Dear design office,

We run a robotics seminar at a university and need a modular snake robot on free-running wheels. It moves over the floor only by bending from side to side. Each class has fifteen students. Each student builds one unit and tests it alone, then the class joins all fifteen into one snake with hand tools. We hold two classes a year, so we need two snakes a year.

One person steers the head with our 2.4 GHz hobby transmitter. Every joint behind the head should repeat the bend of the joint ahead a moment later. With the stick centred, the snake should lie straight. Units behind the head must be interchangeable without being renumbered, and an electrical fault in one must not harm its neighbours. The working parts should stay in view.

Each joint should bend at least 50° to either side. We want 0.1 m/s along the body on a smooth indoor floor with tape and tile joints up to 1 mm high. A class needs two hours of running from rechargeable cells of a standard size, which students can change. Each unit should run at 4.8 V nominal, like our radio equipment.

Laid straight, the snake must fit a storage tray 1.2 m long and 90 mm wide. The aerial may stand over the edge. It should weigh no more than 3 kg. One person will carry it in two hands, but sooner or later a student will pick it up by the middle, and it should survive that too.

We understand that you do light sheet metal and small machined parts. At this volume no mould or die will pay, and our students have only screwdrivers, small spanners, pliers and soldering irons.

Regards,
Seminar workshop

The designer's answer:

**What the floor and the students ask**

1. **Loads.** I plan for 2.3 kg and 0.96 m from first to last axle.
   - Carried at the quarter points, the chain sees 2.3 × 9.81 × 0.96 / 32 = 0.7 N m. I take 0.8 for an uneven grip.
   - Lifted at the middle, it sees 2.3 × 9.81 × 0.96 / 8 = 2.7 N m.
   - If the last joint stalls with a wheel against a ledge at axle height, it pushes with 0.35 N m / 29 mm = 12 N.

2. **One axle per link.** Two axles on a rigid link would let it run only straight ahead. One pair of free wheels lets the link turn as it follows the curve. Fifteen joints give sixteen links and 32 wheels.

3. **A unit straddles its joint.** If a unit were a rigid link, no student would have a joint to test before the class met. So each unit has a board deck ahead of the axis and a servo deck behind it. A link is one unit's servo deck screwed to the next unit's board deck. The first unit carries the radio receiver instead of a controller.

**Passing the bend without joining the units electrically**

4. **A shaft carries the signal.** A data bus would need addresses and a shared ground. Instead, each joint turns a 10 kΩ potentiometer that the unit behind powers and reads. The last joint's stays unread until a further unit is added. That controller waits, then sends the same angle to its own servo. Units share no circuit, and any controller fits any place.

5. **Errors must not add up.** A 25-tooth servo spline can leave a horn 7.2° out. A trimmer under each carrier shifts the servo's centre by up to 25°. With the 60° swing this uses 85° of the 90° available to each side. It mends only the zero. An error of scale would still grow over fourteen copies, so the controllers need a calibration for it.

6. **Four AAA cells per unit.** One common pack would have to feed fifteen stalled servos, 15 A, through the first joint's wires, and a fault would reach everyone. AA cells weigh about 14 g more each. Sixty of them add 0.84 kg and break the 3 kg limit. Four NiMH AAA cells give 4.8 V and 750 mAh. A resettable fuse between the holders holds 0.5 A and trips at 0.9 A, below the 1 A stall current.

**How short a link can be**

7. **The boards set the pitch.** The carriers are 45 mm square and stand 19 mm apart when straight. At 60° their rounded corners still clear by about 1 mm. This gives a 64 mm pitch, with the axle 29 mm behind one joint and 35 mm ahead of the next. The tray would allow about 76 mm, but that raises the lifting moment by a fifth and makes a coarser curve.

8. **Cells go outside the legs.** The holders stand upright above the wheels, 1.5 mm clear of them. This leaves the centre free for the servo and makes the snake 74 mm wide.

**The servo is the hinge**

9. **Torque and speed.** At 0.1 m/s the wave moves one link in 0.64 s. With a 30° swing and eight links to a wave, the peak rate is 30 × 2π / (8 × 0.64) = 37°/s. The mini servo gives 300°/s, 0.18 N m for long and 0.35 N m at stall. At 144 g a link and a sideways grip of 0.6, dragging the last three links from rest takes 0.85 N × (29 + 93 + 157) mm = 0.24 N m, and the last four 0.42 N m. The snake must therefore start with a wave that lets its wheels roll. How it gets into that wave from straight is still to be worked out.

10. **No second bearing yet.** A yoke under the servo would take the lifting moment off its shaft. It would also add a bent arm and a pivot to fifteen joints, in the 10.5 mm between servo and floor. Each link stands on its own wheels, so in motion the shaft carries little bending. So far the servo's two bearings are the only pivot, and the carrying limit that follows falls short of the brief.

11. **Decks in 1.5 mm 7075-T6.** The weakest section is at the curved slot for the servo lead, where 29 mm of width remains. Its modulus is 29 × 1.5² / 6 = 10.9 mm³. In 6061-T6 it would yield at 3.0 N m, short of the 4 N m that a joint must hold when a 3 kg snake is lifted by the middle. 7075-T6 yields at about 470 MPa, which gives 5.1 N m. A 1 mm deck would yield at 2.3 N m. The decks taper at 45° round the joint. A square nose on the board deck would strike the next link's sensor bracket.

12. **Clamp metal to metal at the horn.** Two M2 screws hold coupler, board deck and aluminium horn together. Brass sleeves in the acetal coupler take the clamp, so the drive cannot slacken as plastic creeps.

13. **The potentiometer centres itself.** It hangs shaft down over the axis on a Z bracket. The bracket's holes leave 0.5 mm of float round each screw, and the screws are tightened once the shaft sits in the coupler. A cross pin enters the shaft's slot, so the shaft goes in only at mid-travel.

**Keeping 32 wheels parallel**

14. **Hollow dowels.** Acetal spacers have spigots that fit 4.5 mm reamed holes. The tight end is pressed through servo deck and leg and holds both before the screws go in. The free end guides the next board deck. The 7 mm body leaves 0.6 mm under the 6.4 mm horn.

15. **Legs in 1 mm 5052-H32.** This alloy takes a 1 mm inside bend, which 6061-T6 may crack at. The 12 N push gives 12 × 31.5 / 2.5 = 151 MPa at the bend, against a yield of about 190 MPa. A ledge at the tyre's lower edge, 2.4 mm up, gives 12 × 38.6 / 2.5 = 185 MPa. That is too close, so the legs need thicker sheet before release. The legs end 2 mm above the floor.

**Leads and boards**

16. **Slack across the joint.** The supply wires hang in a loop beside the joint. The servo lead passes through the deck's curved slot. Both are tied to a post, except the first servo's lead, which runs free to the receiver. Each carrier has a slide switch, a lamp and sockets for a plug-in controller. At the head, a 1.6 mm spring wire mast holds the aerial above the wiring.

**Making**

- Decks: milled and drilled from sheet, reamed and tumbled. A laser can leave fine cracks in the edges of 7075. Both share one pattern of cut holes round the joint.
- Legs and sensor brackets: laser-cut, bent and tumbled. The legs are also reamed.
- Spacers: turned from acetal rod. Posts: sawn from acetal hexagon, then faced, drilled and tapped.
- Couplers: milled from acetal, with the pin hole drilled in a jig.
- Mast: bent from stainless spring wire.
- Boards: FR4, with through-hole parts soldered to the carriers.
- Bought: servos with horns, potentiometers, wheels on M6 studs, cell holders, receiver, plugs and fasteners.

**Assembly and service**

1. Screw the servo to its deck by the front lug and press in the leg spacers.
2. Centre the servo, fit the horn, then add board deck and coupler.
3. Lower in the potentiometer on its bracket. Tighten the M2 screw, then the rear servo screw.
4. Screw the cell holders to the legs, press the legs on, set the next unit on top and screw the link together.
5. Fit wheels, fuses, boards and leads, then the cells.
6. Trim the joints straight from head to tail.

A controller unplugs by hand. A carrier comes off with two screws once its controller and leads are unplugged.

**Check against the brief**

- Two snakes a year without moulds or dies: met.
- Units built and tested alone: met on the bench only. Behind the head, a 10 kΩ potentiometer on the carrier's sensor header acts as the joint ahead. The front post needs a spare M3 × 8 screw for this, because its own screw passes through the neighbour's leg.
- Joined with hand tools, interchangeable behind the head, working parts in view: met. After a test alone, a carrier must come off again to reach the leg screws beneath it.
- Electrical faults kept apart: met, with no shared circuit.
- 2.4 GHz steering and delayed repeat: provided for, to be tested. The model shows the controllers as bare boards. Their processor, regulator and program must be settled first.
- Straight with the stick centred: to be tested after trimming.
- 50° each way: met, with 60° set in the controllers and at the transmitter.
- 0.1 m/s: to be tested. The servos are fast enough, but the hard tyres' sideways grip is uncertain.
- 1 mm ridges: the legs clear them by 1 mm. Whether the wave can push the small free wheels over them is to be tested. A loose cable on the floor will catch.
- Two hours: to be tested. At an assumed 0.15 A it is 0.75 / 0.15 = 5 h, but at the servo's rated load only 1.5 h. Two hours allow 0.75 / 2 = 0.375 A. If a unit draws more, the snake needs a gentler wave.
- Standard cells, 4.8 V: met. Students can change them by hand, as they snap in from outside.
- Tray: met, at about 985 mm over the links, 1,015 mm with the tail's spare lead, and 74 mm wide without the aerial and its mast, which leans over the edge.
- 3 kg: to be weighed. The loads above assume 2.3 kg, but the parts add up to about 2.6 kg without the second pivots.
- Carried in two hands: to be tested. At a full 3 kg the chain sees 3 × 9.81 × 0.96 / 32 = 0.88 N m, before any uneven grip. The decks then see 81 MPa, but the moment also passes through a mini servo's shaft until the second pivots take it.
- Lifted by the middle: missed. The servo shaft is not made for 2.7 N m. Before release, each joint must get a second pivot under the servo, within the 0.4 kg left for all fifteen. A joint must then hold 4 N m, which is the 3.5 N m of a full 3 kg with some added for an uneven grip. The decks bear this, at 4 N m / 10.9 mm³ = 367 of about 470 MPa. The pivot's arm and bearing have to be worked out for it, in the 10.5 mm between servo and floor and clear of the 60° swing. Until then, a student who lifts the snake by the middle could break a joint and drop half of it. The model still lacks the second pivots.

Other weak spots: there is no common stop, only one switch per unit. Whether the classes need one is a question for the seminar. The acetal spacers creep, so the link screws need retightening. A trial must show how often, and if that is too often, the spacers must be aluminium. Nothing is sealed against dust or water.

design.py (build123d, millimetres) builds the pieces and their assembly, and ends with product, the parts list, where each made piece names the folder of its shop programs. Its other words: bodies: what moves as one, the first standing still; joins: how the copies of a body hold; joints: a tree, each at 0 in the pose drawn; stops: copies that meet at the end of a range; rolls: how it runs on the floor; cables: drawn only; order: each copy with the way it comes from, and how far; show: about six seconds of the product at work; along: threaded on before the wire is fixed; yearly: how many are made in a year; spec: the ratings, loads, sizes and flows of such a product; drives: what moves each axis. Part 1 of 2:

FILE: design.py
"""Radio-controlled teaching snake: sixteen links on free wheels, bent by fifteen alike servo units.

A unit straddles a joint: its board deck lies ahead of the axis, its servo deck with the cells behind it.
A link is one unit's servo deck screwed to the next unit's board deck.
In a link, x points to the tail and y to the right; the origin is on the floor under the axle.
"""
import math

from build123d import *


# ---- Chain
bends = [-41, -47, 3, -19, 37, 58, 55, -36, 48, -45, 3, -48, -36, -35, -6]  # each link against the one ahead
tail = len(bends)
square_link = 3  # the link that lies along x
middle_link = 8
swing = 60  # to each side of straight; set in the controllers, and for the head at the transmitter
axle_behind, axle_ahead = 29, 35  # from the axle to the front joint, and to the rear joint

# ---- Sheet parts
sheet, bend_r = 1.0, 1.0  # legs and sensor brackets
deck_t = 1.5
m2_close, m2_clear, m3_clear, m6_clear = 2.1, 2.4, 3.4, 6.4
deck_w, deck_tip, deck_tip_w, deck_corner_r = 45, 16, 8, 0.5
shaft_bore, pilot_bore, dowel_bore, lead_in = 9, 7, 4.5, 0.2  # round the servo's shaft; reamed for the horn's boss; reamed for a spacer's spigot
lead_slot_r, lead_slot_w, lead_slot_angle = 11.5, 4.5, 60
screw_y, leg_screw_x, post_from_joint = 18, 4, 3
leg_w, leg_y, leg_flange, leg_top, leg_foot = 15, 24, 12, 41.5, 2
head_leg_hole_z = 30
bracket_w, bracket_h, bracket_web_x, bracket_nose, bracket_bore = 13, 25, 18.5, 8, 7.2
bracket_foot, bracket_screw_x, bracket_float = 17, 32, 0.5  # it floats on its two screws until the potentiometer's shaft has centred it

# ---- Turned and milled parts
spacer_d, spacer_h, spacer_bore, edge_break = 6.5, 7, 3.2, 0.3
tight_spigot_d, free_spigot_d = dowel_bore + 0.04, dowel_bore - 0.04  # hollow dowels that set the wheels parallel
tight_spigot_l, free_spigot_l = deck_t + sheet - 0.2, sheet - 0.2
servo_spacer_d, servo_spacer_h = 5.5, 6.5
post_af, post_h, post_thread, post_pitch = 5.5, 30, 3, 0.5
post_thread_depth, post_drill_depth = 10.5, 13
arm_reach, arm_end_d, coupler_root_d = 11.5, 6.6, 10
coupler_arm_h, coupler_h, coupler_hub_d = 2.5, 6.5, 9
coupler_bore, coupler_recess = 5.85, 1  # the 18-tooth knurl of the 6 mm potentiometer shaft bites into the bore
sleeve_d, sleeve_hole, key_pin_d, key_pin_l, key_pin_z = 3.5, 3.45, 1, 8, 4  # pressed into the coupler

# ---- Wheel: plastic-tyred ball bearing on an M6 stud
wheel_d, wheel_w, wheel_gap, wheel_edge_r = 19, 6, 0.5, 2.4
stud_d, stud_l, stud_head_d = 6, 8, 8.4

# ---- Mini servo and its horn, about the output axis and the top of the lugs
servo_l, servo_w, servo_nose, servo_below, servo_above = 29, 14, 7.5, 24.5, 4.5
servo_holes, lug_t, lug_end = (-10.5, 24.5), 2.5, 3.5  # the square nuts' corners catch 0.8 deep on the case's end walls, so they need no spanner
servo_seams = (-21, -4)
servo_screw_l, servo_washer_t, horn_screw_l, horn_washer_t = 15, 0.7, 8, 0.5
servo_boss_d, servo_boss_h = 12, 1.8
grommet_z, grommet_l = -18, 5
spline_d, spline_root_d, spline_teeth, spline_l, spline_top = 5.8, 5.3, 25, 3.4, 12
horn_t, horn_h, horn_hub_d, horn_recess, horn_thread = 3, 6.4, 8.5, 1.8, 2
horn_root_d, horn_boss_d, horn_boss_h = 15, pilot_bore - 0.05, 2.3  # the boss centres board deck and coupler

# ---- 16 mm potentiometer, about its mounting face, shaft down
pot_d, pot_h, pot_bush_d, pot_bush_l, pot_shaft_d, pot_shaft_l = 16.5, 9, 7, 5, 6, 15
pot_lug_x, pot_lug_z, pot_lug_pitch = 13, 1.8, 4
pot_slot_w, pot_slot_l = 1.1, 6  # the shaft's slot points to the lugs at mid-travel

# ---- Holder for two IEC HR03 cells, about the middle of its back
cell_d, cell_l = 10.3, 44.3
holder_l, holder_wall, holder_end, trough_r, cell_x = 53, 1.2, 1.6, 5.3, 5.7
holder_z, holder_holes = 47, (11, 22)  # fixing holes to each side of the middle, of which the lower two are used
clip_y, clip_from, clip_to, waist_y = 10.5, 8.5, 22.5, 7
eyelet_d, eyelet_recess_d, eyelet_recess = 2.6, 8, 0.6
contact_t, plus_h = 0.4, 0.9
tag_x, tag_y = 2.2, 2.2
cell_y = holder_wall + trough_r
holder_inside = holder_l / 2 - holder_end
spring_h = 2 * holder_inside - plus_h - cell_l  # the coil is 8 long when free
fuse_l, fuse_w, fuse_t, fuse_z = 12, 8, 3, 59.5  # in the wire between the holders, tied to the sensor bracket

# ---- Boards, each about its middle
pin, pin_w, pin_hole, board_t = 2.54, 0.64, 1.0, 1.6
carrier_size, carrier_r, carrier_hole = 45, 2, 3.2
controller_w, controller_l, controller_x = 27, 40, 1
header_x, header_y, header_rows = 4 * pin, 1.5, 13
socket_h, strip_h, pin_l, pin_tail = 8.5, 2.5, 6, 2.8
plug_h, contact_gap = 14, 0.6  # a socket's spring contacts are drawn as a tight hole
service_pads = [(-header_x + (i - 0.5) * pin, -17.2) for i in range(4)]
volts, stall_amps = 4.8, 1.0


def grid(column, row):
    """A place on the carrier's 2.54 mm perforation."""
    return controller_x + (column + 0.5) * pin, header_y + row * pin


switch_at, lamp_at, sensor_plug_at, servo_plug_at = grid(-8, -4), grid(-8, 0), grid(-7, 3), (16.2, -3.6)
bulk_at, bypass_at = grid(2, -4.5), (19.4, -5)
supply_at, trimmer_at = grid(-2, 3), grid(1, 6)  # under the controller; under the carrier
supply_pitch, supply_hole, supply_w, supply_h, supply_mouth, supply_plug_l, supply_plug_out = 2, 0.8, 5.9, 4.8, 6.25, 6.85, 2  # JST PH, side entry
resistors_at = [(-13.5, y) for y in (3.4, -0.8, -5)]
switch_l, switch_w, switch_h, knob_w, knob_h, switch_throw = 11.5, 5.2, 5.5, 3, 4.5, 3
lamp_lift, lamp_leg_w, lamp_leg_pitch, lamp_pitch, lamp_hole = 7, 0.5, 1.27, 2, 0.9  # its legs are spread to their holes
bulk_d, bulk_l, bulk_lead = 6.3, 11, 1.8

# ---- Head
receiver_l, receiver_w, receiver_h, receiver_at = 34, 22, 9, (-2, 1)
receiver_step_l, receiver_step_h, receiver_block_h, receiver_pit = 8, 7, 13, 5
receiver_ports = [(-11.5, -1.3 + 2.8 * i) for i in range(4)]  # supply, channels 3, 2 and 1
head_switch_at, strap_x, strap_left = grid(-5, -7), -2, -15
head_supply_at, receiver_pads = grid(1, 6), [grid(-5, 5), grid(-4, 5)]  # under the board; the receiver's minus and plus
mast_d, mast_eye_r, mast_eye_angle = 1.6, 3.2, 270  # spring wire, which gives way to a knock
mast_bends = [(2, 100, 3.2), (26, 7, 60), (55, 15, 60), (7, 270, 4.3)]  # straight, then angle and radius
mast_end = 2.5
tie_w, tie_t, tie_head, tie_stub = 2.5, 1, 4.5, 1
tie_wire_off, post_tie_z, head_tie_z, bracket_tie_x = 4, 74, 70, -13.5

# ---- Heights above the floor, and places in a link
axle_z = wheel_d / 2
servo_deck_z = leg_top
servo_z = servo_deck_z - servo_spacer_h
servo_deck_top = servo_deck_z + deck_t
board_deck_z = servo_deck_top + spacer_h
deck_top = board_deck_z + deck_t
pot_z = servo_deck_top + bracket_h
carrier_z = deck_top + post_h
carrier_top = carrier_z + board_t
controller_z = carrier_top + socket_h + strip_h
front_post, rear_post = (-leg_screw_x, screw_y), (axle_ahead - post_from_joint, -screw_y)
carrier_x = (front_post[0] + rear_post[0]) / 2

up = (Align.CENTER, Align.CENTER, Align.MIN)
down = (Align.CENTER, Align.CENTER, Align.MAX)


def row_of(at, count, pitch=pin):
    """Evenly spaced places along y."""
    return [(at[0], at[1] + (i - (count - 1) / 2) * pitch) for i in range(count)]


def header_pins(x):
    return row_of((x - pin / 2, header_y), header_rows) + row_of((x + pin / 2, header_y), header_rows)


def teeth(tip_d, root_d, count):
    """The corners of a serration."""
    return [((root_d if i % 2 else tip_d) / 2 * math.cos(i * math.pi / count), (root_d if i % 2 else tip_d) / 2 * math.sin(i * math.pi / count)) for i in range(2 * count)]


# ======== Sheet parts
def deck_outline(axle):
    half, end = deck_w / 2, axle + leg_w / 2
    shoulder = half - deck_tip_w / 2 - deck_tip  # the nose tapers at 45 degrees
    return [(end, -half), (end, half), (shoulder, half), (-deck_tip, deck_tip_w / 2), (-deck_tip, -deck_tip_w / 2), (shoulder, -half)]


def deck_holes(*further):
    """Cut holes as x, y and diameter; both decks have the same pattern round the joint."""
    pairs = [(0, arm_reach, m2_close), (post_from_joint, screw_y, m3_clear)]
    return [*further, *[(x, 0, m3_clear) for x in servo_holes], *[(x, side * y, d) for x, y, d in pairs for side in (-1, 1)]]


def dowel_holes(axle):
    return [(axle + x, y, dowel_bore) for x in (-leg_screw_x, leg_screw_x) for y in (-screw_y, screw_y)]


servo_deck_cut, servo_deck_reamed = deck_holes((0, 0, shaft_bore), (bracket_screw_x, 0, m2_clear)), dowel_holes(axle_behind)
board_deck_cut, board_deck_reamed = deck_holes(), [(0, 0, pilot_bore), *dowel_holes(axle_ahead)]
leg_reamed = [(x, screw_y - leg_y, dowel_bore) for x in (-leg_screw_x, leg_screw_x)]
leg_cut = [(axle_z, m6_clear), *[(holder_z - hole, m2_close) for hole in holder_holes]]  # height and diameter
head_leg_cut = [(axle_z, m6_clear), (head_leg_hole_z, m2_clear)]
bracket_foot_holes = [(servo_holes[1], 3 + 2 * bracket_float), (bracket_screw_x, 2 + 2 * bracket_float)]  # the servo's rear M3, and an M2


def deck(axle, cut, reamed, mouth):
    """About the joint's axis, with x toward the axle. The reamed holes have their lead-in at mouth."""
    with BuildPart() as plate:
        with BuildSketch() as outline:
            Polygon(*deck_outline(axle), align=None)
            fillet(outline.vertices(), deck_corner_r)
            for x, y, d in cut:
                with Locations((x, y)):
                    Circle(d / 2, mode=Mode.SUBTRACT)
            with BuildLine(mode=Mode.PRIVATE) as way:
                CenterArc((0, 0), lead_slot_r, -lead_slot_angle / 2, lead_slot_angle)
            SlotArc(way.edge(), lead_slot_w, mode=Mode.SUBTRACT)
        extrude(amount=deck_t)
        for x, y, d in reamed:
            with Locations(Pos(x, y) * mouth):
                CounterSinkHole(d / 2, d / 2 + lead_in, counter_sink_angle=90)
    return plate.part


def make_servo_deck():
    return deck(axle_behind, servo_deck_cut, servo_deck_reamed, Pos(0, 0, deck_t))


def make_board_deck():
    return deck(axle_ahead, board_deck_cut, board_deck_reamed, Rot(180, 0, 0))


def leg(cut):
    """About the corner of the top and the outer face; the flange points to -y."""
    drop = leg_top - leg_foot
    with BuildPart() as angle:
        with BuildSketch(Plane.YZ) as profile:
            Polygon((0, 0), (-leg_flange, 0), (-leg_flange, -sheet), (-sheet, -sheet), (-sheet, -drop), (0, -drop), align=None)
            fillet(profile.vertices().sort_by_distance((-sheet, -sheet))[0], bend_r)
            fillet(profile.vertices().sort_by_distance((0, 0))[0], bend_r + sheet)
        extrude(amount=leg_w / 2, both=True)
        for x, y, d in leg_reamed:
            with Locations((x, y)):
                CounterSinkHole(d / 2, d / 2 + lead_in, sheet, counter_sink_angle=90)
        with BuildSketch(Plane.XZ):
            for z, d in cut:
                with Locations((0, z - leg_top)):
                    Circle(d / 2)
        extrude(amount=sheet, mode=Mode.SUBTRACT)
    return angle.part


def make_leg():
    """Two screws keep its cell holder upright"""
    return leg(leg_cut)


def make_head_leg():
    return leg(head_leg_cut)


def make_sensor_bracket():
    """A Z of strip, about the joint's axis at the top of the servo deck."""
    front, back, toe = bracket_web_x, bracket_web_x + sheet, bracket_web_x + bracket_foot
    with BuildPart() as bracket:
        with BuildSketch(Plane.XZ) as profile:
            Polygon((front, 0), (toe, 0), (toe, sheet), (back, sheet), (back, bracket_h), (-bracket_nose, bracket_h),
                    (-bracket_nose, bracket_h - sheet), (front, bracket_h - sheet), align=None)
            for corner, r in (((back, sheet), bend_r), ((front, bracket_h - sheet), bend_r), ((front, 0), bend_r + sheet), ((back, bracket_h), bend_r + sheet)):
                fillet(profile.vertices().sort_by_distance(corner)[0], r)
        extrude(amount=bracket_w / 2, both=True)
        with Locations((0, 0, bracket_h)):
            Cylinder(bracket_bore / 2, sheet, align=down, mode=Mode.SUBTRACT)  # M7 potentiometer bush
        for x, d in bracket_foot_holes:
            with Locations((x, 0, 0)):
                Cylinder(d / 2, sheet, align=up, mode=Mode.SUBTRACT)
    return bracket.part


# ======== Turned, milled and bent parts
def make_spacer():
    """The tight spigot is pressed through servo deck and leg and keeps them together; the next unit's board deck drops over the free one."""
    with BuildPart() as spacer:
        Cylinder(spacer_d / 2, spacer_h, align=up)
        Cylinder(tight_spigot_d / 2, tight_spigot_l, align=down)
        with Locations((0, 0, spacer_h)):
            Cylinder(free_spigot_d / 2, free_spigot_l, align=up)
        rims = spacer.edges().filter_by(GeomType.CIRCLE).group_by(Axis.Z)
        chamfer(rims[0] + rims[-1], lead_in)
        Hole(spacer_bore / 2)
    return spacer.part


def make_servo_spacer():
    with BuildPart() as spacer:
        Cylinder(servo_spacer_d / 2, servo_spacer_h, align=up)
        chamfer(spacer.edges().filter_by(GeomType.CIRCLE), lead_in)
        Hole(spacer_bore / 2)
    return spacer.part


def make_post():
    """Hexagon, tapped M3 from both ends."""
    with BuildPart() as post:
        with BuildSketch():
            RegularPolygon(post_af / 2, 6, major_radius=False)
        extrude(amount=post_h)
        with Locations(Pos(0, 0, post_h), Rot(180, 0, 0)):
            Cylinder(post_thread / 2, post_thread_depth, align=down, mode=Mode.SUBTRACT)
            Cylinder((post_thread - post_pitch) / 2, post_drill_depth, align=down, mode=Mode.SUBTRACT)
    return post.part


def arm_tangents(root_d):
    """Where the flank of a two-armed horn leaves its root circle, and where it meets the end circle."""
    lean = math.asin((root_d - arm_end_d) / 2 / arm_reach)
    c, s = math.cos(lean), math.sin(lean)
    return (root_d / 2 * c, root_d / 2 * s), (arm_end_d / 2 * c, arm_reach + arm_end_d / 2 * s)


arm_ends = row_of((0, 0), 2, 2 * arm_reach)


def two_arms(root_d, hole_d):
    (x0, y0), (x1, y1) = arm_tangents(root_d)
    with BuildSketch() as arms:
        Circle(root_d / 2)
        Polygon((x0, y0), (x1, y1), (-x1, y1), (-x0, y0), (-x0, -y0), (-x1, -y1), (x1, -y1), (x0, -y0), align=None)
        with Locations(*arm_ends):
            Circle(arm_end_d / 2)
            Circle(hole_d / 2, mode=Mode.SUBTRACT)
    return arms.sketch


def make_coupler():
    """Turns the potentiometer's shaft with the board deck. Brass sleeves take the screws' clamp; a cross pin lets the shaft in at mid-travel only."""
    with BuildPart() as coupler:
        extrude(two_arms(coupler_root_d, sleeve_hole), amount=coupler_arm_h)
        Cylinder(coupler_hub_d / 2, coupler_h, align=up)
        with Locations(*[(x, y, coupler_arm_h) for x, y in arm_ends]):
            CounterSinkHole(sleeve_hole / 2, sleeve_hole / 2 + lead_in, counter_sink_angle=90)
        with Locations((0, 0, coupler_h)):
            CounterSinkHole(coupler_bore / 2, coupler_bore / 2 + edge_break, counter_sink_angle=90)
        with Locations(Rot(180, 0, 0)):  # sits on the horn's boss
            CounterSinkHole(pilot_bore / 2, pilot_bore / 2 + lead_in, coupler_recess, counter_sink_angle=90)
        with Locations(Pos(0, 0, key_pin_z) * Rot(0, 90, 0)):
            Hole(key_pin_d / 2)
    return coupler.part


def mast_line():
    """About the screw that holds it: a flat eye, then a stem that leans to the left and ends in a loop."""
    with BuildLine() as line:
        with BuildLine(Plane.XY.offset(mast_d / 2), mode=Mode.PRIVATE) as eye:
            CenterArc((0, 0), mast_eye_r, 180 + mast_eye_angle, -mast_eye_angle)
        add(eye.line)
        at, heading = Vector(-mast_eye_r, 0, mast_d / 2), Vector(0, 1, 0)
        for straight, angle, r in mast_bends:
            at = Line(at, at + heading * straight) @ 1
            spoke = heading.rotate(Axis.X, -90) * r
            at = ThreePointArc(*[at - spoke + spoke.rotate(Axis.X, a) for a in (0, angle / 2, angle)]) @ 1
            heading = heading.rotate(Axis.X, angle)
        Line(at, at + heading * mast_end)
    return line.wire()


def make_mast():
    path = mast_line()
    with BuildPart() as mast:
        with BuildSketch(Plane(path @ 0, z_dir=path % 0)):
            Circle(mast_d / 2)
        sweep(path=path)
    return mast.part


# ======== Circuit boards
carrier_screws = [(x * (rear_post[0] - carrier_x), y * screw_y) for x in (-1, 1) for y in (-1, 1)]
snapped_edge = [(carrier_size / 2, grid(0, row)[1]) for row in range(-8, 8)]  # the rear edge runs through a row of holes
supply_pads = [(supply_at[0] + side * supply_pitch / 2, supply_at[1]) for side in (-1, 1)]  # plus, minus
head_supply_pads = row_of(head_supply_at, 2, supply_pitch)
trimmer_pads = [(trimmer_at[0] + i * pin, trimmer_at[1]) for i in (-1, 0, 1)]
carrier_pads = [*header_pins(controller_x - header_x), *header_pins(controller_x + header_x), *row_of(switch_at, 3), *row_of(sensor_plug_at, 3),
                *row_of(servo_plug_at, 3), *row_of(bulk_at, 2), *row_of(bypass_at, 2), *trimmer_pads]
lamp_pads = row_of(lamp_at, 4, lamp_pitch)
head_board_pads = [*row_of(head_switch_at, 3), *receiver_pads]
strap_holes = [(strap_x, strap_left - tie_t / 2), (strap_x, receiver_at[1] + (receiver_w + tie_t) / 2)]


def perforation(pads, holes):
    """The free places of the grid."""
    places = [grid(column, row) for column in range(-8, 7) for row in range(-8, 8)]
    return [p for p in places if all(math.dist(p, q) > 2.4 for q in pads) and all(math.dist(p, q) > 4 for q in holes)]


carrier_perforation = perforation(carrier_pads + lamp_pads + supply_pads + [p for at in resistors_at for p in row_of(at, 2, 1.9)], carrier_screws)
head_perforation = perforation(head_board_pads + head_supply_pads, carrier_screws + strap_holes)


def brown_board(*drills):
    with BuildPart() as board:
        with BuildSketch():
            RectangleRounded(carrier_size, carrier_size, carrier_r)
        extrude(amount=board_t)
        for d, places in (*drills, (pin_hole, snapped_edge)):
            with Locations(*places):
                Cylinder(d / 2, board_t, align=up, mode=Mode.SUBTRACT)
    return board.part


def make_carrier_board():
    return brown_board((carrier_hole, carrier_screws), (pin_hole, carrier_pads + carrier_perforation), (lamp_hole, lamp_pads), (supply_hole, supply_pads))


def make_head_board():
    return brown_board((carrier_hole, carrier_screws + strap_holes), (pin_hole, head_board_pads + head_perforation), (supply_hole, head_supply_pads))


def make_controller_board():
    with BuildPart() as board:
        Box(controller_w, controller_l, board_t, align=up)
        with Locations(*header_pins(-header_x), *header_pins(header_x), *service_pads):
            Cylinder(pin_hole / 2, board_t, align=up, mode=Mode.SUBTRACT)
    return board.part


# ======== Bought: servo, potentiometer, wheel
def make_servo_case():
    middle, seam = servo_l / 2 - servo_nose, 0.3
    with BuildPart() as case:
        with BuildSketch(Plane.XY.offset(-servo_below)):
            with Locations((middle, 0)):
                RectangleRounded(servo_l, servo_w, 1)
        extrude(amount=servo_below + servo_above)
        with BuildSketch(*[Plane.XY.offset(z) for z in servo_seams]):  # lid and gear cover
            with Locations((middle, 0)):
                Rectangle(servo_l + 1, servo_w + 1)
                RectangleRounded(servo_l - seam, servo_w - seam, 1, mode=Mode.SUBTRACT)
        extrude(amount=seam, mode=Mode.SUBTRACT)
        with BuildSketch():
            with Locations((sum(servo_holes) / 2, 0)):
                RectangleRounded(servo_holes[1] - servo_holes[0] + 2 * lug_end, servo_w - 2, 1.5)
            with Locations(*[(x, 0) for x in servo_holes]):
                Circle(spacer_bore / 2, mode=Mode.SUBTRACT)
        extrude(amount=-lug_t)
        with BuildSketch(Plane.XY.offset(servo_above)):
            Circle(servo_boss_d / 2)
            SlotCenterPoint((4, 0), (8, 0), 8)
        extrude(amount=servo_boss_h)
        grommet = Plane.YZ.offset(-servo_nose).shift_origin((-servo_nose, 0, grommet_z))
        with BuildSketch(grommet):
            RectangleRounded(7, 5, 1)
        extrude(amount=-1.5)
        for length, w, h in ((0, 6.4, 4.4), (grommet_l, 5, 2.6)):
            with BuildSketch(grommet.offset(-length)):
                RectangleRounded(w, h, 1)
        loft()
        with Locations((middle, 0, -servo_below)), GridLocations(servo_l - 4, servo_w - 4, 2, 2):  # case screws, sunk into the lid
            Cylinder(1.4, 0.6, align=up, mode=Mode.SUBTRACT)
            for w, l in ((1.6, 0.4), (0.4, 1.6)):
                Box(w, l, 1.2, align=up, mode=Mode.SUBTRACT)
        Cylinder(spline_d / 2 + 0.03, spline_top, align=up, mode=Mode.SUBTRACT)
        Cylinder(servo_boss_d / 2 - 0.97, servo_above - 1.47, align=up, mode=Mode.SUBTRACT)
    return case.part


def make_servo_output():
    """Splined shaft and output gear, the gear without its teeth"""
    with BuildPart() as output:
        with Locations((0, 0, 0.03)):
            Cylinder(servo_boss_d / 2 - 1, servo_above - 1.53, align=up)
            Cylinder(spline_d / 2, spline_top - spline_l - 0.03, align=up)
        with BuildSketch(Plane.XY.offset(spline_top)):
            Polygon(*teeth(spline_d, spline_root_d, spline_teeth), align=None)
        extrude(amount=-spline_l)
        with Locations((0, 0, spline_top)):
            Hole(1, 7)
    return output.part


def make_servo_horn():
    """About the face that carries the deck."""
    with BuildPart() as horn:
        extrude(two_arms(horn_root_d, horn_thread), amount=-horn_t)
        Cylinder(horn_boss_d / 2, horn_boss_h, align=up)
        chamfer(horn.edges().group_by(Axis.Z)[-1], edge_break)
        Cylinder(horn_hub_d / 2, horn_h, align=down)
        with BuildSketch(Plane.XY.offset(-horn_h)):
            Polygon(*teeth(spline_d, spline_root_d, spline_teeth), align=None)
        extrude(amount=spline_l, mode=Mode.SUBTRACT)
        with Locations((0, 0, horn_boss_h)):
            CounterBoreHole(m2_clear / 2, 2.3, horn_boss_h + horn_recess)
    return horn.part


def make_potentiometer():
    with BuildPart() as pot:
        Cylinder(pot_d / 2, pot_h, align=up)
        fillet(pot.edges().group_by(Axis.Z)[-1], 0.8)
        with PolarLocations(pot_d / 2, 4, 45), Locations((0, 0, 2.6)):  # windows between the can's claws
            Box(1.2, 4, 2, align=up, mode=Mode.SUBTRACT)
        with Locations((5.5, 0, pot_h)):  # the end stop, pressed into the can
            Box(1.6, 2.4, 0.8, align=down, mode=Mode.SUBTRACT)
        with Locations((0, 0, pot_lug_z - 0.6)):  # wafer
            Box(pot_lug_x - 2.5, 12, 1.2, align=(Align.MIN, Align.CENTER, Align.MIN))
        with Locations(*[(x, y, pot_lug_z) for x, y in row_of((pot_lug_x - 1.5, 0), 3, pot_lug_pitch)]):
            Box(3, 2, 0.4)
        with Locations((0, -bracket_w / 2 - 0.65, 0)):  # the tab that lies against the bracket's edge
            Box(2.6, 1.2, 2.5, align=down)
        Cylinder(pot_bush_d / 2, pot_bush_l, align=down)
        with Locations((0, 0, -pot_bush_l)):
            Cylinder(pot_shaft_d / 2 - 0.47, pot_bush_l + 2, align=up, mode=Mode.SUBTRACT)
        with Locations((0, 0, 1.97)):
            Cylinder(5.03, 2.06, align=up, mode=Mode.SUBTRACT)
    return pot.part


def make_pot_shaft():
    knurl_l = pot_shaft_l - pot_bush_l - 1
    with BuildPart() as shaft:
        with BuildSketch(Plane.XY.offset(-pot_shaft_l)):
            Polygon(*teeth(pot_shaft_d, pot_shaft_d - 0.6, 18), align=None)
        extrude(amount=knurl_l)
        with Locations((0, 0, -pot_shaft_l)):
            Box(pot_shaft_d + 1, pot_slot_w, pot_slot_l, align=up, mode=Mode.SUBTRACT)
        with Locations((0, 0, 2)):
            Cylinder(pot_shaft_d / 2 - 0.5, pot_shaft_l - knurl_l + 2, align=down)
            Cylinder(5, 2, align=up)  # wiper
    return shaft.part


def make_wheel():
    """The tyre, which is the bearing's outer ring; z points away from the leg."""
    with BuildPart() as wheel:
        with Locations((0, 0, wheel_gap)):
            Cylinder(wheel_d / 2, wheel_w, align=up)
        fillet(wheel.edges().filter_by(GeomType.CIRCLE), wheel_edge_r)
        Hole(stud_head_d / 2 + 0.04)
        with Locations((0, 0, wheel_gap + wheel_w / 2)):
            Cylinder(stud_head_d / 2 + 1.54, 2.08, mode=Mode.SUBTRACT)
        chamfer(wheel.faces().sort_by(Axis.Z)[-1].inner_wires()[0].edges(), edge_break)
    return wheel.part


def cross(span, width):
    with BuildSketch() as recess:
        Rectangle(span, width)
        Rectangle(width, span)
    return recess.sketch


def make_wheel_stud():
    face = wheel_gap + wheel_w
    with BuildPart() as stud:
        Cylinder(stud_d / 2, stud_l, align=down)
        chamfer(stud.edges().group_by(Axis.Z)[0], 0.6)
        Cylinder(stud_head_d / 2, face, align=up)
        with Locations((0, 0, wheel_gap + wheel_w / 2)):  # the ring of balls
            Cylinder(stud_head_d / 2 + 1.5, 2)
        extrude(Pos(0, 0, face) * cross(4.6, 1.1), amount=-2, mode=Mode.SUBTRACT)
    return stud.part


# ======== Bought: cells and holder
def make_cell():
    with BuildPart() as cell:
        Cylinder(cell_d / 2, cell_l - 1.2, align=up)
        chamfer(cell.edges().filter_by(GeomType.CIRCLE), 0.4)
        Cylinder(1.85, cell_l, align=up)
    return cell.part


def make_cell_holder():
    half_w, depth = cell_x + cell_y, 2 * cell_y
    with BuildPart() as holder:
        with BuildSketch() as outline:
            Rectangle(2 * half_w, depth, align=(Align.CENTER, Align.MIN))
            fillet(outline.vertices().group_by(Axis.Y)[-1], cell_y)
        extrude(amount=holder_l / 2, both=True)
        chamfer(holder.edges().group_by(Axis.Z)[0] + holder.edges().group_by(Axis.Z)[-1], edge_break)
        with BuildSketch():  # troughs, with a rib between them
            with Locations((0, holder_wall)):
                Rectangle(2 * (cell_x + trough_r), trough_r, align=(Align.CENTER, Align.MIN))
            with Locations((0, cell_y)):
                SlotCenterToCenter(2 * cell_x, 2 * trough_r)
            Rectangle(0.8, 10, mode=Mode.SUBTRACT)
        extrude(amount=holder_inside, both=True, mode=Mode.SUBTRACT)
        with BuildSketch(Plane.YZ) as windows:  # the side walls end in two clips each
            with Locations((waist_y, 0)):
                Rectangle(depth, 2 * holder_inside, align=(Align.MIN, Align.CENTER))
            with Locations(*[(0, side * (clip_from + clip_to) / 2) for side in (-1, 1)]):
                RectangleRounded(2 * clip_y, clip_to - clip_from, 2, mode=Mode.SUBTRACT)
        extrude(amount=half_w, both=True, mode=Mode.SUBTRACT)
        with Locations(*[Pos(x, cell_y, side * holder_l / 2) * Rot(90 - 90 * side, 0, 0) for x in (-cell_x, cell_x) for side in (-1, 1)]):
            CounterBoreHole(eyelet_d / 2, eyelet_recess_d / 2, eyelet_recess, holder_end)
        with Locations(*[(x, 0, holder_inside) for x in (-tag_x, tag_x)]):  # notches for the leads
            Box(2.6, tag_y + 1, holder_end, align=(Align.CENTER, Align.MIN, Align.MIN), mode=Mode.SUBTRACT)
        with Locations(*[Pos(0, 0, z) * Rot(-90, 0, 0) for hole in holder_holes for z in (-hole, hole)]):
            Cylinder(m2_close / 2, holder_wall, align=up, mode=Mode.SUBTRACT)
            with Locations((0, 0, holder_wall)):
                Cylinder(2.3, cell_y, align=up, mode=Mode.SUBTRACT)
    return holder.part


def eyelet(sprung):
    """A contact riveted through the holder's end; z points to the cell. A sprung one has a conical coil."""
    neck = holder_end - eyelet_recess
    with BuildPart() as contact:
        Cylinder(4 if sprung else 3, contact_t, align=up)
        Cylinder(eyelet_d / 2, neck, align=down)
        with Locations((0, 0, -neck)):
            Cylinder(2.3, eyelet_recess, align=down)
        chamfer(contact.edges().group_by(Axis.Z)[0], 0.4)
        Cylinder(1, holder_end, align=down, mode=Mode.SUBTRACT)
        with Locations((0, 0, -holder_end)), PolarLocations(0, 3, 0, 180):  # the rim is split into six claws
            Box(5, 0.3, 0.3, align=up, mode=Mode.SUBTRACT)
        if sprung:  # its three turns as rings
            rise = (spring_h - contact_t) / 3
            with BuildSketch(Plane.XZ):
                Polygon((2.9, contact_t), (3.3, contact_t), (2.4, spring_h), (2, spring_h), align=None)
                with Locations(*[(3.3 - 0.4 * turn, contact_t + rise * (turn + 0.5)) for turn in range(3)]):
                    SlotOverall(1.4, 0.7)
            revolve(axis=Axis.Z)
        else:
            Cylinder(2, plus_h, align=up)
    return contact.part


def terminal(side):
    """At the holder's top, with a tag under the notch: minus on the side of +x."""
    with BuildPart() as contact:
        with Locations(Pos(side * cell_x, cell_y, holder_inside) * Rot(180, 0, 0)):
            add(eyelet(side > 0))
        with BuildSketch(Plane.XY.offset(holder_inside)):
            SlotCenterPoint((side * (cell_x + 2 * tag_x) / 3, (cell_y + 2 * tag_y) / 3), (side * tag_x, tag_y), 1.8)
        extrude(amount=-contact_t)
    return contact.part


def make_minus_terminal():
    return terminal(1)


def make_plus_terminal():
    return terminal(-1)


def make_fuse():
    """In its shrink sleeve, about the middle of its back; both wires leave at the top."""
    with BuildPart() as fuse:
        with BuildSketch():
            with Locations((0, fuse_t / 2)):
                SlotOverall(fuse_w, fuse_t)
        extrude(amount=fuse_l / 2, both=True)
    return fuse.part


def make_cell_bridge():
    """Joins the two cells at the holder's foot."""
    with BuildPart() as bridge:
        with Locations((0, cell_y, -holder_inside)):
            Box(2 * cell_x - 4, 2, contact_t, align=up)
            for side in (-1, 1):
                with Locations((side * cell_x, 0, 0)):
                    add(eyelet(side < 0))
    return bridge.part


# ======== Bought: parts on the boards, each about the face that it stands on
def make_socket():
    with BuildPart() as socket:
        Box(2 * pin, header_rows * pin, socket_h, align=up)
        with GridLocations(pin, pin, 2, header_rows):
            Box(pin_w, pin_w, pin_tail, align=down)
        with Locations((0, 0, socket_h)), GridLocations(pin, pin, 2, header_rows):
            Box(contact_gap, contact_gap, pin_l + 0.5, align=down, mode=Mode.SUBTRACT)
    return socket.part


def make_header_strip():
    with BuildPart() as strip:
        Box(2 * pin, header_rows * pin, strip_h, align=down)
        with GridLocations(pin, pin, 2, header_rows):
            Box(pin_w, pin_w, strip_h, align=down, mode=Mode.SUBTRACT)
    return strip.part


def make_header_pins():
    with BuildPart() as pins:
        with Locations((0, 0, pin_tail)), GridLocations(pin, pin, 2, header_rows):
            Box(pin_w, pin_w, pin_tail + strip_h + pin_l, align=down)
    return pins.part


def make_lead_header():
    with BuildPart() as header:
        Box(pin, 3 * pin, strip_h, align=up)
        with Locations((0, 0, -pin_tail)), GridLocations(pin, pin, 1, 3):
            Box(pin_w, pin_w, pin_tail + strip_h + pin_l, align=up)
    return header.part


def make_plug():
    """Three-way 2.54 mm crimp housing; two bevelled edges show which way round it goes."""
    with BuildPart() as plug:
        Box(pin, 3 * pin + 0.2, plug_h, align=up)
        chamfer(plug.edges().filter_by(Axis.Z).group_by(Axis.X)[-1], 0.5)
        with GridLocations(pin, pin, 1, 3):
            Box(contact_gap, contact_gap, pin_l + 0.5, align=up, mode=Mode.SUBTRACT)
        with Locations((0, 0, plug_h)), GridLocations(pin, pin, 1, 3):
            Box(1.6, 1.6, 1, align=down, mode=Mode.SUBTRACT)
        with Locations((-pin / 2, 0, 5)), GridLocations(pin, pin, 1, 3):  # latch windows
            Box(0.8, 1.4, 2, mode=Mode.SUBTRACT)
    return plug.part


def make_supply_header():
    """JST PH, two-way, side entry: about its pins, with the mouth toward +x."""
    with BuildPart() as header:
        with Locations((supply_mouth, 0, 0)):
            Box(supply_mouth + 1.35, supply_w, supply_h, align=(Align.MAX, Align.CENTER, Align.MIN))
        with Locations((supply_mouth, 0, supply_h / 2)):
            Box(supply_plug_l - supply_plug_out, supply_w - 1, supply_h - 1, align=(Align.MAX, Align.CENTER, Align.CENTER), mode=Mode.SUBTRACT)
            Box(supply_plug_l - supply_plug_out, 1.2, supply_h, align=(Align.MAX, Align.CENTER, Align.MIN), mode=Mode.SUBTRACT)  # keyway
        with GridLocations(1, supply_pitch, 1, 2):
            Box(0.5, 0.5, pin_tail, align=down)
            with Locations((0, 0, supply_h / 2)):
                Box(supply_mouth - 1, pin_w, pin_w, align=(Align.MIN, Align.CENTER, Align.CENTER))
    return header.part


def make_cell_plug():
    """JST PH crimp housing, as it sits in its header; the rib on top lets it in one way round only."""
    nose, tip = supply_mouth + supply_plug_out - supply_plug_l, (Align.MIN, Align.CENTER, Align.CENTER)
    with BuildPart() as plug:
        with Locations((nose, 0, supply_h / 2)):
            Box(supply_plug_l, supply_w - 1.2, supply_h - 1.2, align=tip)
            chamfer(plug.edges().group_by(Axis.X)[0], edge_break)
            Box(supply_plug_l, 1, supply_h / 2, align=(Align.MIN, Align.CENTER, Align.MIN))
            with Locations((supply_plug_l - 1, 0, 0)):  # flange to pull on
                Box(1, supply_w, supply_h - 1.2, align=tip)
            with GridLocations(1, supply_pitch, 1, 2):
                Box(supply_plug_l - supply_plug_out, contact_gap, contact_gap, align=tip, mode=Mode.SUBTRACT)
    return plug.part


def make_trimmer():
    """7 mm trimmer, set from the side of +y."""
    with BuildPart() as trimmer:
        Box(7, 4.8, 7, align=up)
        with Locations(Pos(0, 2.4, 3.8) * Rot(-90, 0, 0)):
            Cylinder(1.6, 0.4, align=up)
            Box(3.2, 0.6, 1.2, mode=Mode.SUBTRACT)
        with GridLocations(pin, pin, 3, 1):
            Box(0.5, 0.5, pin_tail, align=down)
    return trimmer.part


def make_switch():
    with BuildPart() as case:
        Box(switch_w, switch_l, switch_h, align=up)
        fillet(case.edges().filter_by(Axis.Z), 0.4)
        with Locations((0, 0, switch_h - 0.6)), GridLocations(switch_w - 1.2, switch_l, 2, 2):  # seams between the folded ends and sides
            Box(0.2, 0.6, switch_h, align=down, mode=Mode.SUBTRACT)
        with GridLocations(switch_w, switch_l / 2, 2, 2):  # gaps between the claws round its base
            Box(0.6, 2, 0.8, align=up, mode=Mode.SUBTRACT)
        with GridLocations(pin, pin, 1, 3):
            Box(0.5, 0.7, pin_tail, align=down)
        with Locations((0, 0, switch_h)):
            Box(knob_w + 0.1, knob_w + switch_throw, 1, align=down, mode=Mode.SUBTRACT)
        with Locations((0, 0, switch_h - 0.5)):
            Box(switch_w - 1, switch_l - 1, 2.1, align=down, mode=Mode.SUBTRACT)
    return case.part


def make_switch_slider():
    with BuildPart() as slider:
        with Locations((0, 0, switch_h - 0.55)):
            Box(switch_w - 1.1, switch_l - 1 - switch_throw, 2, align=down)
            Box(knob_w, knob_w, knob_h + 0.55, align=up)
        with Locations((0, 0, switch_h + knob_h)), GridLocations(1, 1, 1, 2):  # grip
            Box(knob_w, 0.4, 0.3, align=down, mode=Mode.SUBTRACT)
    return slider.part


def make_lamp():
    """5 mm three-colour LED; its legs along y are red, common cathode, green and blue."""
    with BuildPart() as lamp:
        with Locations((0, 0, lamp_lift)):
            Cylinder(2.5, 8.6, align=up)
            fillet(lamp.edges().group_by(Axis.Z)[-1], 2.4)
            Cylinder(2.9, 1, align=up)
        with BuildSketch(Plane.YZ):
            for (_, root), (_, foot) in zip(row_of((0, 0), 4, lamp_leg_pitch), row_of((0, 0), 4, lamp_pitch)):
                line = [(root, lamp_lift), (root, lamp_lift - 2), (foot, 1), (foot, -pin_tail)]
                Polygon(*[(y - lamp_leg_w / 2, z) for y, z in line], *[(y + lamp_leg_w / 2, z) for y, z in line[::-1]], align=None)
        extrude(amount=lamp_leg_w / 2, both=True)
    return lamp.part


def make_bulk_capacitor():
    """Radial can, laid on its side; about its two pads."""
    with BuildPart() as can:
        with Locations((-bulk_lead - bulk_l / 2, 0, bulk_d / 2)):
            Cylinder(bulk_d / 2, bulk_l, rotation=(0, 90, 0))
        fillet(can.edges().filter_by(GeomType.CIRCLE), 0.6)
        with Locations((0.3, 0, bulk_d / 2 + 0.3)), GridLocations(pin, pin, 1, 2):
            Box(bulk_lead + 0.3, 0.6, 0.6, align=(Align.MAX, Align.CENTER, Align.MAX))
            Box(0.6, 0.6, bulk_d / 2 + 0.3 + pin_tail, align=(Align.MAX, Align.CENTER, Align.MAX))
    return can.part


def make_bypass_capacitor():
    with BuildPart() as bead:
        with Locations((0, 0, 6)):
            Box(2.4, 4, 4)
        fillet(bead.edges(), 1.1)
        with Locations((0, 0, 5)), GridLocations(pin, pin, 1, 2):
            Box(0.6, 0.6, 5 + pin_tail, align=down)
    return bead.part


def make_receiver():
    front, (port_x, first_y), (_, last_y) = -receiver_l / 2, receiver_ports[0], receiver_ports[-1]
    with BuildPart() as receiver:
        with BuildSketch():
            RectangleRounded(receiver_l, receiver_w, 2)
        extrude(amount=receiver_h)
        chamfer(receiver.edges().group_by(Axis.Z)[-1], 0.6)
        with BuildSketch(Plane.XY.offset(2.5)):  # seam between base and cover
            Rectangle(receiver_l + 1, receiver_w + 1)
            RectangleRounded(receiver_l - 0.4, receiver_w - 0.4, 1.8, mode=Mode.SUBTRACT)
        extrude(amount=0.3, mode=Mode.SUBTRACT)
        with Locations((front, 0, receiver_step_h)):
            Box(receiver_step_l, receiver_w, receiver_h, align=(Align.MIN, Align.CENTER, Align.MIN), mode=Mode.SUBTRACT)
        with Locations((port_x, (first_y + last_y) / 2, 0)):  # shroud round the four ports
            Box(3 * pin + 2.2, last_y - first_y + pin + 2, receiver_block_h, align=up)
            with Locations((0, 0, receiver_block_h)):
                Box(3 * pin + 0.5, last_y - first_y + pin + 0.3, receiver_pit, align=down, mode=Mode.SUBTRACT)
        with Locations(*[(x, y, receiver_block_h - receiver_pit) for x, y in receiver_ports]), GridLocations(pin, pin, 3, 1):
            Box(pin_w, pin_w, receiver_pit - 0.5, align=up)
        with Locations((front + 5, -6.5, receiver_step_h)):  # bind button
            Hole(2, 1.5)
        with Locations((front + 10.5, -6.5, receiver_h)):  # lamp window
            Hole(1.1, 1.5)
        with Locations((6, 0, receiver_h)):  # label recess
            Box(19, receiver_w - 4, 0.2, align=down, mode=Mode.SUBTRACT)
    return receiver.part


# ======== Bought: cable ties, as drawn tight
def tie(plane, loop, corner_r, head_at):
    """A strap round the given corners, with its head, from which the cut end stands out."""
    stub_at = (head_at[0], head_at[1] + math.copysign((tie_head - 1) / 2, head_at[1]))
    with BuildPart() as strap:
        with BuildSketch(plane) as band:
            Polygon(*loop, align=None)
            fillet(band.vertices(), corner_r)
            inside = band.sketch_local
            offset(amount=tie_t)
            add(inside, mode=Mode.SUBTRACT)
        extrude(amount=tie_w / 2, both=True)
        with BuildSketch(plane):
            with Locations(head_at):
                RectangleRounded(tie_head, tie_head - 1, 0.7)
        extrude(amount=tie_head / 2, both=True)
        with Locations(plane.location * Pos(*stub_at)):
            Box(tie_t + 1.2, 1, tie_w + 0.4, mode=Mode.SUBTRACT)  # the pawl's window
            Box(tie_t, 2 * tie_stub, tie_w)
    return strap.part


def make_post_tie():
    x, y = tie_wire_off + 0.9, post_af / 2
    return tie(Plane.XY, [(-x, -y), (x, -y), (x, y), (-x, y)], 1.4, (-1.5, y + tie_head / 2 - 0.4))


def make_bracket_tie():
    y, top = bracket_w / 2, pot_lug_z + 1
    return tie(Plane.YZ, [(-y, -sheet), (y, -sheet), (y, top - 1), (y - 2, top), (2 - y, top), (-y, top - 1)], 0.05, (tie_head / 2 - y - tie_t, -sheet - tie_head / 2 + 0.4))


def make_fuse_tie():
    x, shoulder = bracket_w / 2, fuse_w / 2 - 0.4
    return tie(Plane.XY, [(-x, -sheet), (x, -sheet), (x, 0), (shoulder, fuse_t), (-shoulder, fuse_t), (-x, 0)], 0.05, (0, fuse_t + tie_head / 2 - 0.4))


def make_receiver_tie():
    left, right = receiver_at[1] - receiver_w / 2, receiver_at[1] + receiver_w / 2
    loop = [(strap_left, -board_t), (right, -board_t), (right, receiver_h), (left, receiver_h), (strap_left, receiver_h - 4)]
    return tie(Plane.YZ, loop, 1, (strap_left + 6, -board_t - tie_head / 2 + 0.4))


# ======== Bought: fasteners
def pan_screw(d, length, head_d, head_h, washer_t=0):
    """With washer_t, the head bears on a captive spring washer, drawn flat."""
    with BuildPart() as screw:
        with BuildSketch(Plane.XZ):
            with BuildLine():
                top, rim, tip = washer_t + head_h, washer_t + 0.45 * head_h, washer_t - length
                Polyline((0.29 * head_d, top), (0, top), (0, tip), (0.38 * d, tip), (d / 2, tip + 0.12 * d), (d / 2, 0), (head_d / 2, 0), (head_d / 2, rim))
                RadiusArc((head_d / 2, rim), (0.29 * head_d, top), -head_h)
            make_face()
        revolve(axis=Axis.Z)
        if washer_t:
            Cylinder(head_d / 2 + 0.15, washer_t, align=up)
        extrude(Pos(0, 0, top) * cross(0.52 * head_d, 0.13 * head_d), amount=-0.6 * head_h, mode=Mode.SUBTRACT)
    return screw.part


def make_m3_screw(length):
    return pan_screw(3, length, 5.6, 2.4)


def make_m2_screw(length):
    return pan_screw(2, length, 4, 1.6)


def make_horn_screw():
    return pan_screw(2, horn_screw_l, 4, 1.6, horn_washer_t)


def make_servo_screw():
    return pan_screw(3, servo_screw_l, 5.6, 2.4, servo_washer_t)


def make_nut(d, across_flats, height):
    corner = across_flats / math.sqrt(3)
    bevel = (corner - across_flats / 2) * 0.8
    with BuildPart() as nut:
        with BuildSketch(Plane.XZ):
            Polygon((d / 2, 0), (across_flats / 2 - 0.05, 0), (corner + 0.05, bevel), (corner + 0.05, height - bevel), (across_flats / 2 - 0.05, height), (d / 2, height), align=None)
        revolve(axis=Axis.Z)
        with BuildSketch():
            RegularPolygon(corner, 6)
        extrude(amount=height, mode=Mode.INTERSECT)
    return nut.part


def make_leg_nut():
    """On a captive conical washer, drawn flat, which spans the spigot's hole."""
    with BuildPart() as nut:
        Cylinder(3.5, 0.5, align=up)
        with Locations((0, 0, 0.5)):
            add(make_nut(3, 5.5, 2.4))
        Hole(1.5)
    return nut.part


def make_square_nut():
    with BuildPart() as nut:
        Box(5.5, 5.5, 1.8, align=up)
        Hole(1.5)
    return nut.part


def make_key_pin():
    """Spring pin, drawn as its hole has closed it."""
    with BuildPart() as dowel:
        Cylinder(key_pin_d / 2, key_pin_l, align=up)
        chamfer(dowel.edges().filter_by(GeomType.CIRCLE), 0.1)
        Hole(key_pin_d / 2 - 0.2)
    return dowel.part


def make_washer(bore, outside, thickness):
    with BuildPart() as washer:
        Cylinder(outside / 2, thickness, align=up)
        Hole(bore / 2)
    return washer.part


# ======== Where everything sits
frame = {square_link: Location()}
for k in range(square_link + 1, tail + 1):
    frame[k] = frame[k - 1] * Pos(axle_ahead, 0, 0) * Rot(0, 0, bends[k - 1]) * Pos(axle_behind, 0, 0)
for k in range(square_link - 1, -1, -1):
    frame[k] = frame[k + 1] * Pos(-axle_behind, 0, 0) * Rot(0, 0, -bends[k]) * Pos(-axle_ahead, 0, 0)

links, fronts, rears, minds = range(tail + 1), range(tail), range(1, tail + 1), range(1, tail)  # all; with a board deck; with a servo deck; with a controller
sides = {"left": Rot(0, 0, 180), "right": Location()}
over = Rot(180, 0, 0)
front_axis, rear_axis = Pos(-axle_behind, 0, 0), Pos(axle_ahead, 0, 0)
leg_screws = [front_post, (-leg_screw_x, -screw_y), (leg_screw_x, -screw_y), (leg_screw_x, screw_y)]
lugs = [(x - axle_behind, 0) for x in servo_holes]
hubs = [side * Pos(0, leg_y, axle_z) * Rot(-90, 0, 0) for side in sides.values()]
holders = [side * Pos(0, leg_y, holder_z) for side in sides.values()]
holder_screws = [holder * Pos(0, 0, -hole) * Rot(-90, 0, 0) for holder in holders for hole in holder_holes]
leg_tops = [side * Pos(0, leg_y, leg_top) for side in sides.values()]
on_web = front_axis * Pos(bracket_web_x + sheet, 0, fuse_z) * Rot(0, 0, -90)
on_carrier = Pos(carrier_x, 0, carrier_top)
on_receiver = on_carrier * Pos(*receiver_at, 0)
on_mast = Pos(*rear_post, carrier_top)
switches = {k: on_carrier * Pos(*(switch_at if k else head_switch_at), 0) for k in fronts}
servo_header, sensor_header = on_carrier * Pos(*servo_plug_at, 0), on_carrier * Pos(*sensor_plug_at, 0) * Rot(0, 0, 180)
supply_headers = {k: on_carrier * (Pos(*supply_at, 0) * Rot(0, 0, -90) if k else Pos(*head_supply_at, -board_t) * Rot(0, 180, 0)) for k in fronts}
ports = [on_receiver * Pos(x, y, receiver_block_h - receiver_pit) * Rot(0, 0, 90) for x, y in receiver_ports]
free_plug = Pos(42, 0, 29) * Rot(0, -55, 0)  # the tail's sensor lead waits for a further unit


def on(which, *places):
    return [(k, place) for k in which for place in places]


def level(z, spots, turn=Location()):
    return [Pos(x, y, z) * turn for x, y in spots]


seats = {
    "Servo deck": on(rears, front_axis * Pos(0, 0, servo_deck_z)),
    "Board deck": on(fronts, rear_axis * Pos(0, 0, board_deck_z) * Rot(0, 0, 180)),
    "Leg": on(rears, *leg_tops),
    "Head leg": on([0], *leg_tops),
    "Spacer": on([0], *level(leg_top + spacer_h, leg_screws, over)) + on(rears, *level(servo_deck_top, leg_screws)),
    "Servo spacer": on(rears, *level(servo_z, lugs)),
    "Head washer": on([0], *level(leg_top + spacer_h, leg_screws)),
    "Tail washer": on([tail], *level(board_deck_z, leg_screws)),
    "Head screw": on([0], *level(deck_top, leg_screws[1:])),
    "Leg screw": on(minds, *level(deck_top, leg_screws[1:])) + on([tail], *level(deck_top, leg_screws)),
    "Leg nut": on(fronts, *level(leg_top - sheet, leg_screws[1:], over)) + on([tail], *level(leg_top - sheet, leg_screws, over)),
    "Post": on(fronts, Pos(*front_post, deck_top), Pos(*rear_post, deck_top) * Rot(0, 0, 90)),
    "Front post screw": on(fronts, Pos(*front_post, leg_top - sheet) * over),
    "Rear post screw": on(fronts, Pos(*rear_post, board_deck_z) * over),
    "Board screw": on([0], Pos(*front_post, carrier_top)) + on(minds, *level(carrier_top, [front_post, rear_post])),
    "Servo case": on(rears, front_axis * Pos(0, 0, servo_z)),
    "Servo output": on(fronts, rear_axis * Pos(0, 0, servo_z)),
    "Servo screw": on(rears, Pos(*lugs[0], servo_deck_top), Pos(*lugs[1], servo_deck_top + sheet)),
    "Servo nut": on(rears, *level(servo_z - lug_t, lugs, over)),
    "Servo horn": on(fronts, rear_axis * Pos(0, 0, board_deck_z)),

    "Centre screw": on(fronts, rear_axis * Pos(0, 0, board_deck_z - horn_recess)),
    "Coupler": on(fronts, rear_axis * Pos(0, 0, deck_top)),
    "Coupler sleeve": on(fronts, *[rear_axis * place for place in level(deck_top, arm_ends)]),
    "Key pin": on(fronts, rear_axis * Pos(-key_pin_l / 2, 0, deck_top + key_pin_z) * Rot(0, 90, 0)),
    "Horn screw": on(fronts, *[rear_axis * place for place in level(deck_top + coupler_arm_h, arm_ends)]),
    "Sensor bracket": on(rears, front_axis * Pos(0, 0, servo_deck_top)),
    "Bracket screw": on(rears, front_axis * Pos(bracket_screw_x, 0, servo_deck_top + sheet)),
    "Bracket nut": on(rears, front_axis * Pos(bracket_screw_x, 0, servo_deck_z) * over),
    "Potentiometer": on(rears, front_axis * Pos(0, 0, pot_z)),
    "Pot shaft": on(fronts, rear_axis * Pos(0, 0, pot_z)),
    "Pot nut": on(rears, front_axis * Pos(0, 0, pot_z - sheet) * over),
    "Wheel": on(links, *hubs),
    "Wheel stud": on(links, *hubs),
    "Wheel nut": on(links, *[hub * Pos(0, 0, -sheet) * over for hub in hubs]),
    "Cell holder": on(rears, *holders),
    "Plus terminal": on(rears, *holders),
    "Minus terminal": on(rears, *holders),
    "Cell bridge": on(rears, *holders),
    "Cell": on(rears, *[holder * Rot(0, turn, 0) * Pos(-cell_x, cell_y, spring_h - holder_inside) for holder in holders for turn in (0, 180)]),
    "Fuse": on(rears, on_web),
    "Fuse tie": on(rears, on_web),
    "Holder screw": on(rears, *[place * Pos(0, 0, holder_wall) for place in holder_screws]),
    "Holder nut": on(rears, *[place * Pos(0, 0, -sheet) * over * Rot(0, 0, 90) for place in holder_screws]),
    "Carrier board": on(minds, Pos(carrier_x, 0, carrier_z)),
    "Socket": on(minds, *level(carrier_top, [(carrier_x + controller_x + x, header_y) for x in (-header_x, header_x)])),
    "Switch": list(switches.items()),
    "Switch slider": [(k, place * Pos(0, switch_throw / 2, 0)) for k, place in switches.items()],
    "Lamp": on(minds, on_carrier * Pos(*lamp_at, 0)),
    "Bulk capacitor": on(minds, on_carrier * Pos(*bulk_at, 0)),
    "Bypass capacitor": on(minds, on_carrier * Pos(*bypass_at, 0)),
    "Trimmer": on(minds, on_carrier * Pos(*trimmer_at, -board_t) * Rot(0, 180, 0)),
    "Supply header": list(supply_headers.items()),
    "Cell plug": list(supply_headers.items()),
    "Servo header": on(minds, servo_header),
    "Sensor header": on(minds, sensor_header),
    "Servo plug": on([0], ports[-1]) + on(minds, servo_header * Pos(0, 0, strip_h)),
    "Sensor plug": on(minds, sensor_header * Pos(0, 0, strip_h)) + on([tail], free_plug),
    "Controller board": on(minds, Pos(carrier_x + controller_x, 0, controller_z)),
    "Header strip": on(minds, *level(controller_z, [(carrier_x + controller_x + x, header_y) for x in (-header_x, header_x)])),
    "Post tie": on([0], Pos(*front_post, head_tie_z)) + on(minds, Pos(*rear_post, post_tie_z) * Rot(0, 0, 90)),
    "Bracket tie": on(rears, Pos(bracket_tie_x, 0, pot_z)),
    "Head board": on([0], Pos(carrier_x, 0, carrier_z)),
    "Receiver": on([0], on_receiver),
    "Receiver tie": on([0], on_carrier * Pos(strap_x, 0, 0)),
    "Supply plug": on([0], ports[0]),
    "Mast": on([0], on_mast),
    "Mast washer": on([0], on_mast * Pos(0, 0, mast_d)),
    "Mast screw": on([0], on_mast * Pos(0, 0, mast_d + 0.5)),
}
seats["Header pins"] = seats["Header strip"]


def copies(piece, shape):
    return [frame[k] * place * shape for k, place in seats[piece]]


if __name__ == "__main__":
    assembly = Compound(children=[
        *copies("Servo deck", make_servo_deck()),  # Servo deck
        *copies("Board deck", make_board_deck()),  # Board deck
        *copies("Leg", make_leg()),  # Leg
        *copies("Head leg", make_head_leg()),  # Head leg
        *copies("Spacer", make_spacer()),  # Spacer
        *copies("Servo spacer", make_servo_spacer()),  # Servo spacer
        *copies("Head washer", make_washer(4.7, 7, deck_t)),  # Head washer
        *copies("Tail washer", make_washer(4.7, 7, deck_t)),  # Tail washer
        *copies("Head screw", make_m3_screw(14)),  # Head screw
        *copies("Leg screw", make_m3_screw(16)),  # Leg screw
        *copies("Leg nut", make_leg_nut()),  # Leg nut
        *copies("Post", make_post()),  # Post
        *copies("Front post screw", make_m3_screw(20)),  # Front post screw
        *copies("Rear post screw", make_m3_screw(8)),  # Rear post screw
        *copies("Board screw", make_m3_screw(8)),  # Board screw
        *copies("Servo case", make_servo_case()),  # Servo case
        *copies("Servo output", make_servo_output()),  # Servo output
        *copies("Servo screw", make_servo_screw()),  # Servo screw
        *copies("Servo nut", make_square_nut()),  # Servo nut
        *copies("Servo horn", make_servo_horn()),  # Servo horn
        *copies("Centre screw", make_m2_screw(6)),  # Centre screw
        *copies("Coupler", make_coupler()),  # Coupler
        *copies("Coupler sleeve", make_washer(m2_close, sleeve_d, coupler_arm_h)),  # Coupler sleeve
        *copies("Key pin", make_key_pin()),  # Key pin
        *copies("Horn screw", make_horn_screw()),  # Horn screw
        *copies("Sensor bracket", make_sensor_bracket()),  # Sensor bracket
        *copies("Bracket screw", make_m2_screw(4)),  # Bracket screw
        *copies("Bracket nut", make_nut(2, 4, 1)),  # Bracket nut
        *copies("Potentiometer", make_potentiometer()),  # Potentiometer
        *copies("Pot shaft", make_pot_shaft()),  # Pot shaft
        *copies("Pot nut", make_nut(pot_bush_d, 10, 2)),  # Pot nut
        *copies("Wheel", make_wheel()),  # Wheel
        *copies("Wheel stud", make_wheel_stud()),  # Wheel stud
        *copies("Wheel nut", make_nut(stud_d, 10, 5.2)),  # Wheel nut
        *copies("Cell holder", make_cell_holder()),  # Cell holder
        *copies("Plus terminal", make_plus_terminal()),  # Plus terminal
        *copies("Minus terminal", make_minus_terminal()),  # Minus terminal
        *copies("Cell bridge", make_cell_bridge()),  # Cell bridge
        *copies("Cell", make_cell()),  # Cell
        *copies("Fuse", make_fuse()),  # Fuse
        *copies("Fuse tie", make_fuse_tie()),  # Fuse tie
        *copies("Holder screw", make_m2_screw(4)),  # Holder screw
        *copies("Holder nut", make_nut(2, 4, 1)),  # Holder nut
        *copies("Carrier board", make_carrier_board()),  # Carrier board
        *copies("Socket", make_socket()),  # Socket
        *copies("Switch", make_switch()),  # Switch
        *copies("Switch slider", make_switch_slider()),  # Switch slider
        *copies("Lamp", make_lamp()),  # Lamp
        *copies("Bulk capacitor", make_bulk_capacitor()),  # Bulk capacitor
        *copies("Bypass capacitor", make_bypass_capacitor()),  # Bypass capacitor
        *copies("Trimmer", make_trimmer()),  # Trimmer
        *copies("Supply header", make_supply_header()),  # Supply header
        *copies("Cell plug", make_cell_plug()),  # Cell plug
        *copies("Servo header", make_lead_header()),  # Servo header
        *copies("Sensor header", make_lead_header()),  # Sensor header
        *copies("Servo plug", make_plug()),  # Servo plug
        *copies("Sensor plug", make_plug()),  # Sensor plug
        *copies("Controller board", make_controller_board()),  # Controller board
        *copies("Header strip", make_header_strip()),  # Header strip
        *copies("Header pins", make_header_pins()),  # Header pins
        *copies("Post tie", make_post_tie()),  # Post tie
        *copies("Bracket tie", make_bracket_tie()),  # Bracket tie
        *copies("Head board", make_head_board()),  # Head board
        *copies("Receiver", make_receiver()),  # Receiver
        *copies("Receiver tie", make_receiver_tie()),  # Receiver tie
        *copies("Supply plug", make_plug()),  # Supply plug
        *copies("Mast", make_mast()),  # Mast
        *copies("Mast washer", make_washer(3.2, 7, 0.5)),  # Mast washer
        *copies("Mast screw", make_m3_screw(10)),  # Mast screw
    ])


# ======== The product
def named(piece, k):
    """The copies of a piece on link k."""
    return [f"{piece}-{i + 1}" for i, (link, _) in enumerate(seats[piece]) if link == k]


def one(piece, k):
    return named(piece, k)[0]


def point(k, p, place=Location()):
    return [round(v, 3) for v in (frame[k] * place * Pos(*p)).position]


def way(k, v, place=Location()):
    return [round(a - b, 4) for a, b in zip((frame[k] * place * Pos(*Vector(v).normalized())).position, (frame[k] * place).position)]


def made(folder, material, finish):
    return {"folder": folder, "material": material, "finish": finish}


def bought(name, finish, material, grams, *threads):
    return {"bought": name, "finish": finish, "material": material, "grams": grams, **({"threads": list(threads)} if threads else {})}


def thread(male, d, pitch, z0, z1, y=0):
    return {"male": male, "d": d, "pitch": pitch, "from": [0, y, z0], "to": [0, y, z1]}


deck_alloy, alloy, acetal, spring_wire = "aluminium 7075-T6", "aluminium 5052-H32", "acetal (POM)", "stainless spring steel 301"
black, nylon = "black plastic", "#e9e6cf plastic"
servo = "mini hobby servo 29 x 14 x 29, 4.8 V 1 A stall, 0.35 Nm, 180 deg of travel, 0.2 s per 60 deg, 250:1 gears, two ball bearings"
roller = "plastic-tyred ball bearing wheel 19 x 6 with M6 stud"
potentiometer = "rotary potentiometer 16 mm 10k linear, M7 bush, slotted knurled shaft"
battery_holder = "battery holder 2 x AAA with spring contacts"
slide_switch = "slide switch SPDT 2 A 30 V with detent"
pin_header = "pin header 2 x 13, 2.54 mm"
crimp_housing = "servo plug 3-way 2.54 mm 3 A"  # plus or wiper is the middle pin, so a reversed plug does no harm
pieces = {
    "Servo deck": made("servo_deck", deck_alloy, "aluminium"),
    "Board deck": made("board_deck", deck_alloy, "aluminium"),
    "Leg": made("leg", alloy, "aluminium"),
    "Head leg": made("head_leg", alloy, "aluminium"),
    "Sensor bracket": made("sensor_bracket", alloy, "aluminium"),
    "Spacer": made("spacer", acetal, "#efeee0 plastic"),
    "Servo spacer": made("servo_spacer", acetal, "#efeee0 plastic"),
    "Post": {**made("post", acetal, nylon), "threads": [thread(False, post_thread, post_pitch, 0, post_thread_depth), thread(False, post_thread, post_pitch, post_h, post_h - post_thread_depth)]},
    "Coupler": made("coupler", acetal, "#e8481c plastic"),
    "Mast": made("mast", spring_wire, "stainless steel"),
    "Carrier board": made("carrier_board", "FR4", "#c98a2a plastic"),
    "Head board": made("head_board", "FR4", "#c98a2a plastic"),
    "Controller board": made("controller_board", "FR4", "#3f9a22 plastic"),
    "Servo case": bought(servo, black, "ABS", 19),
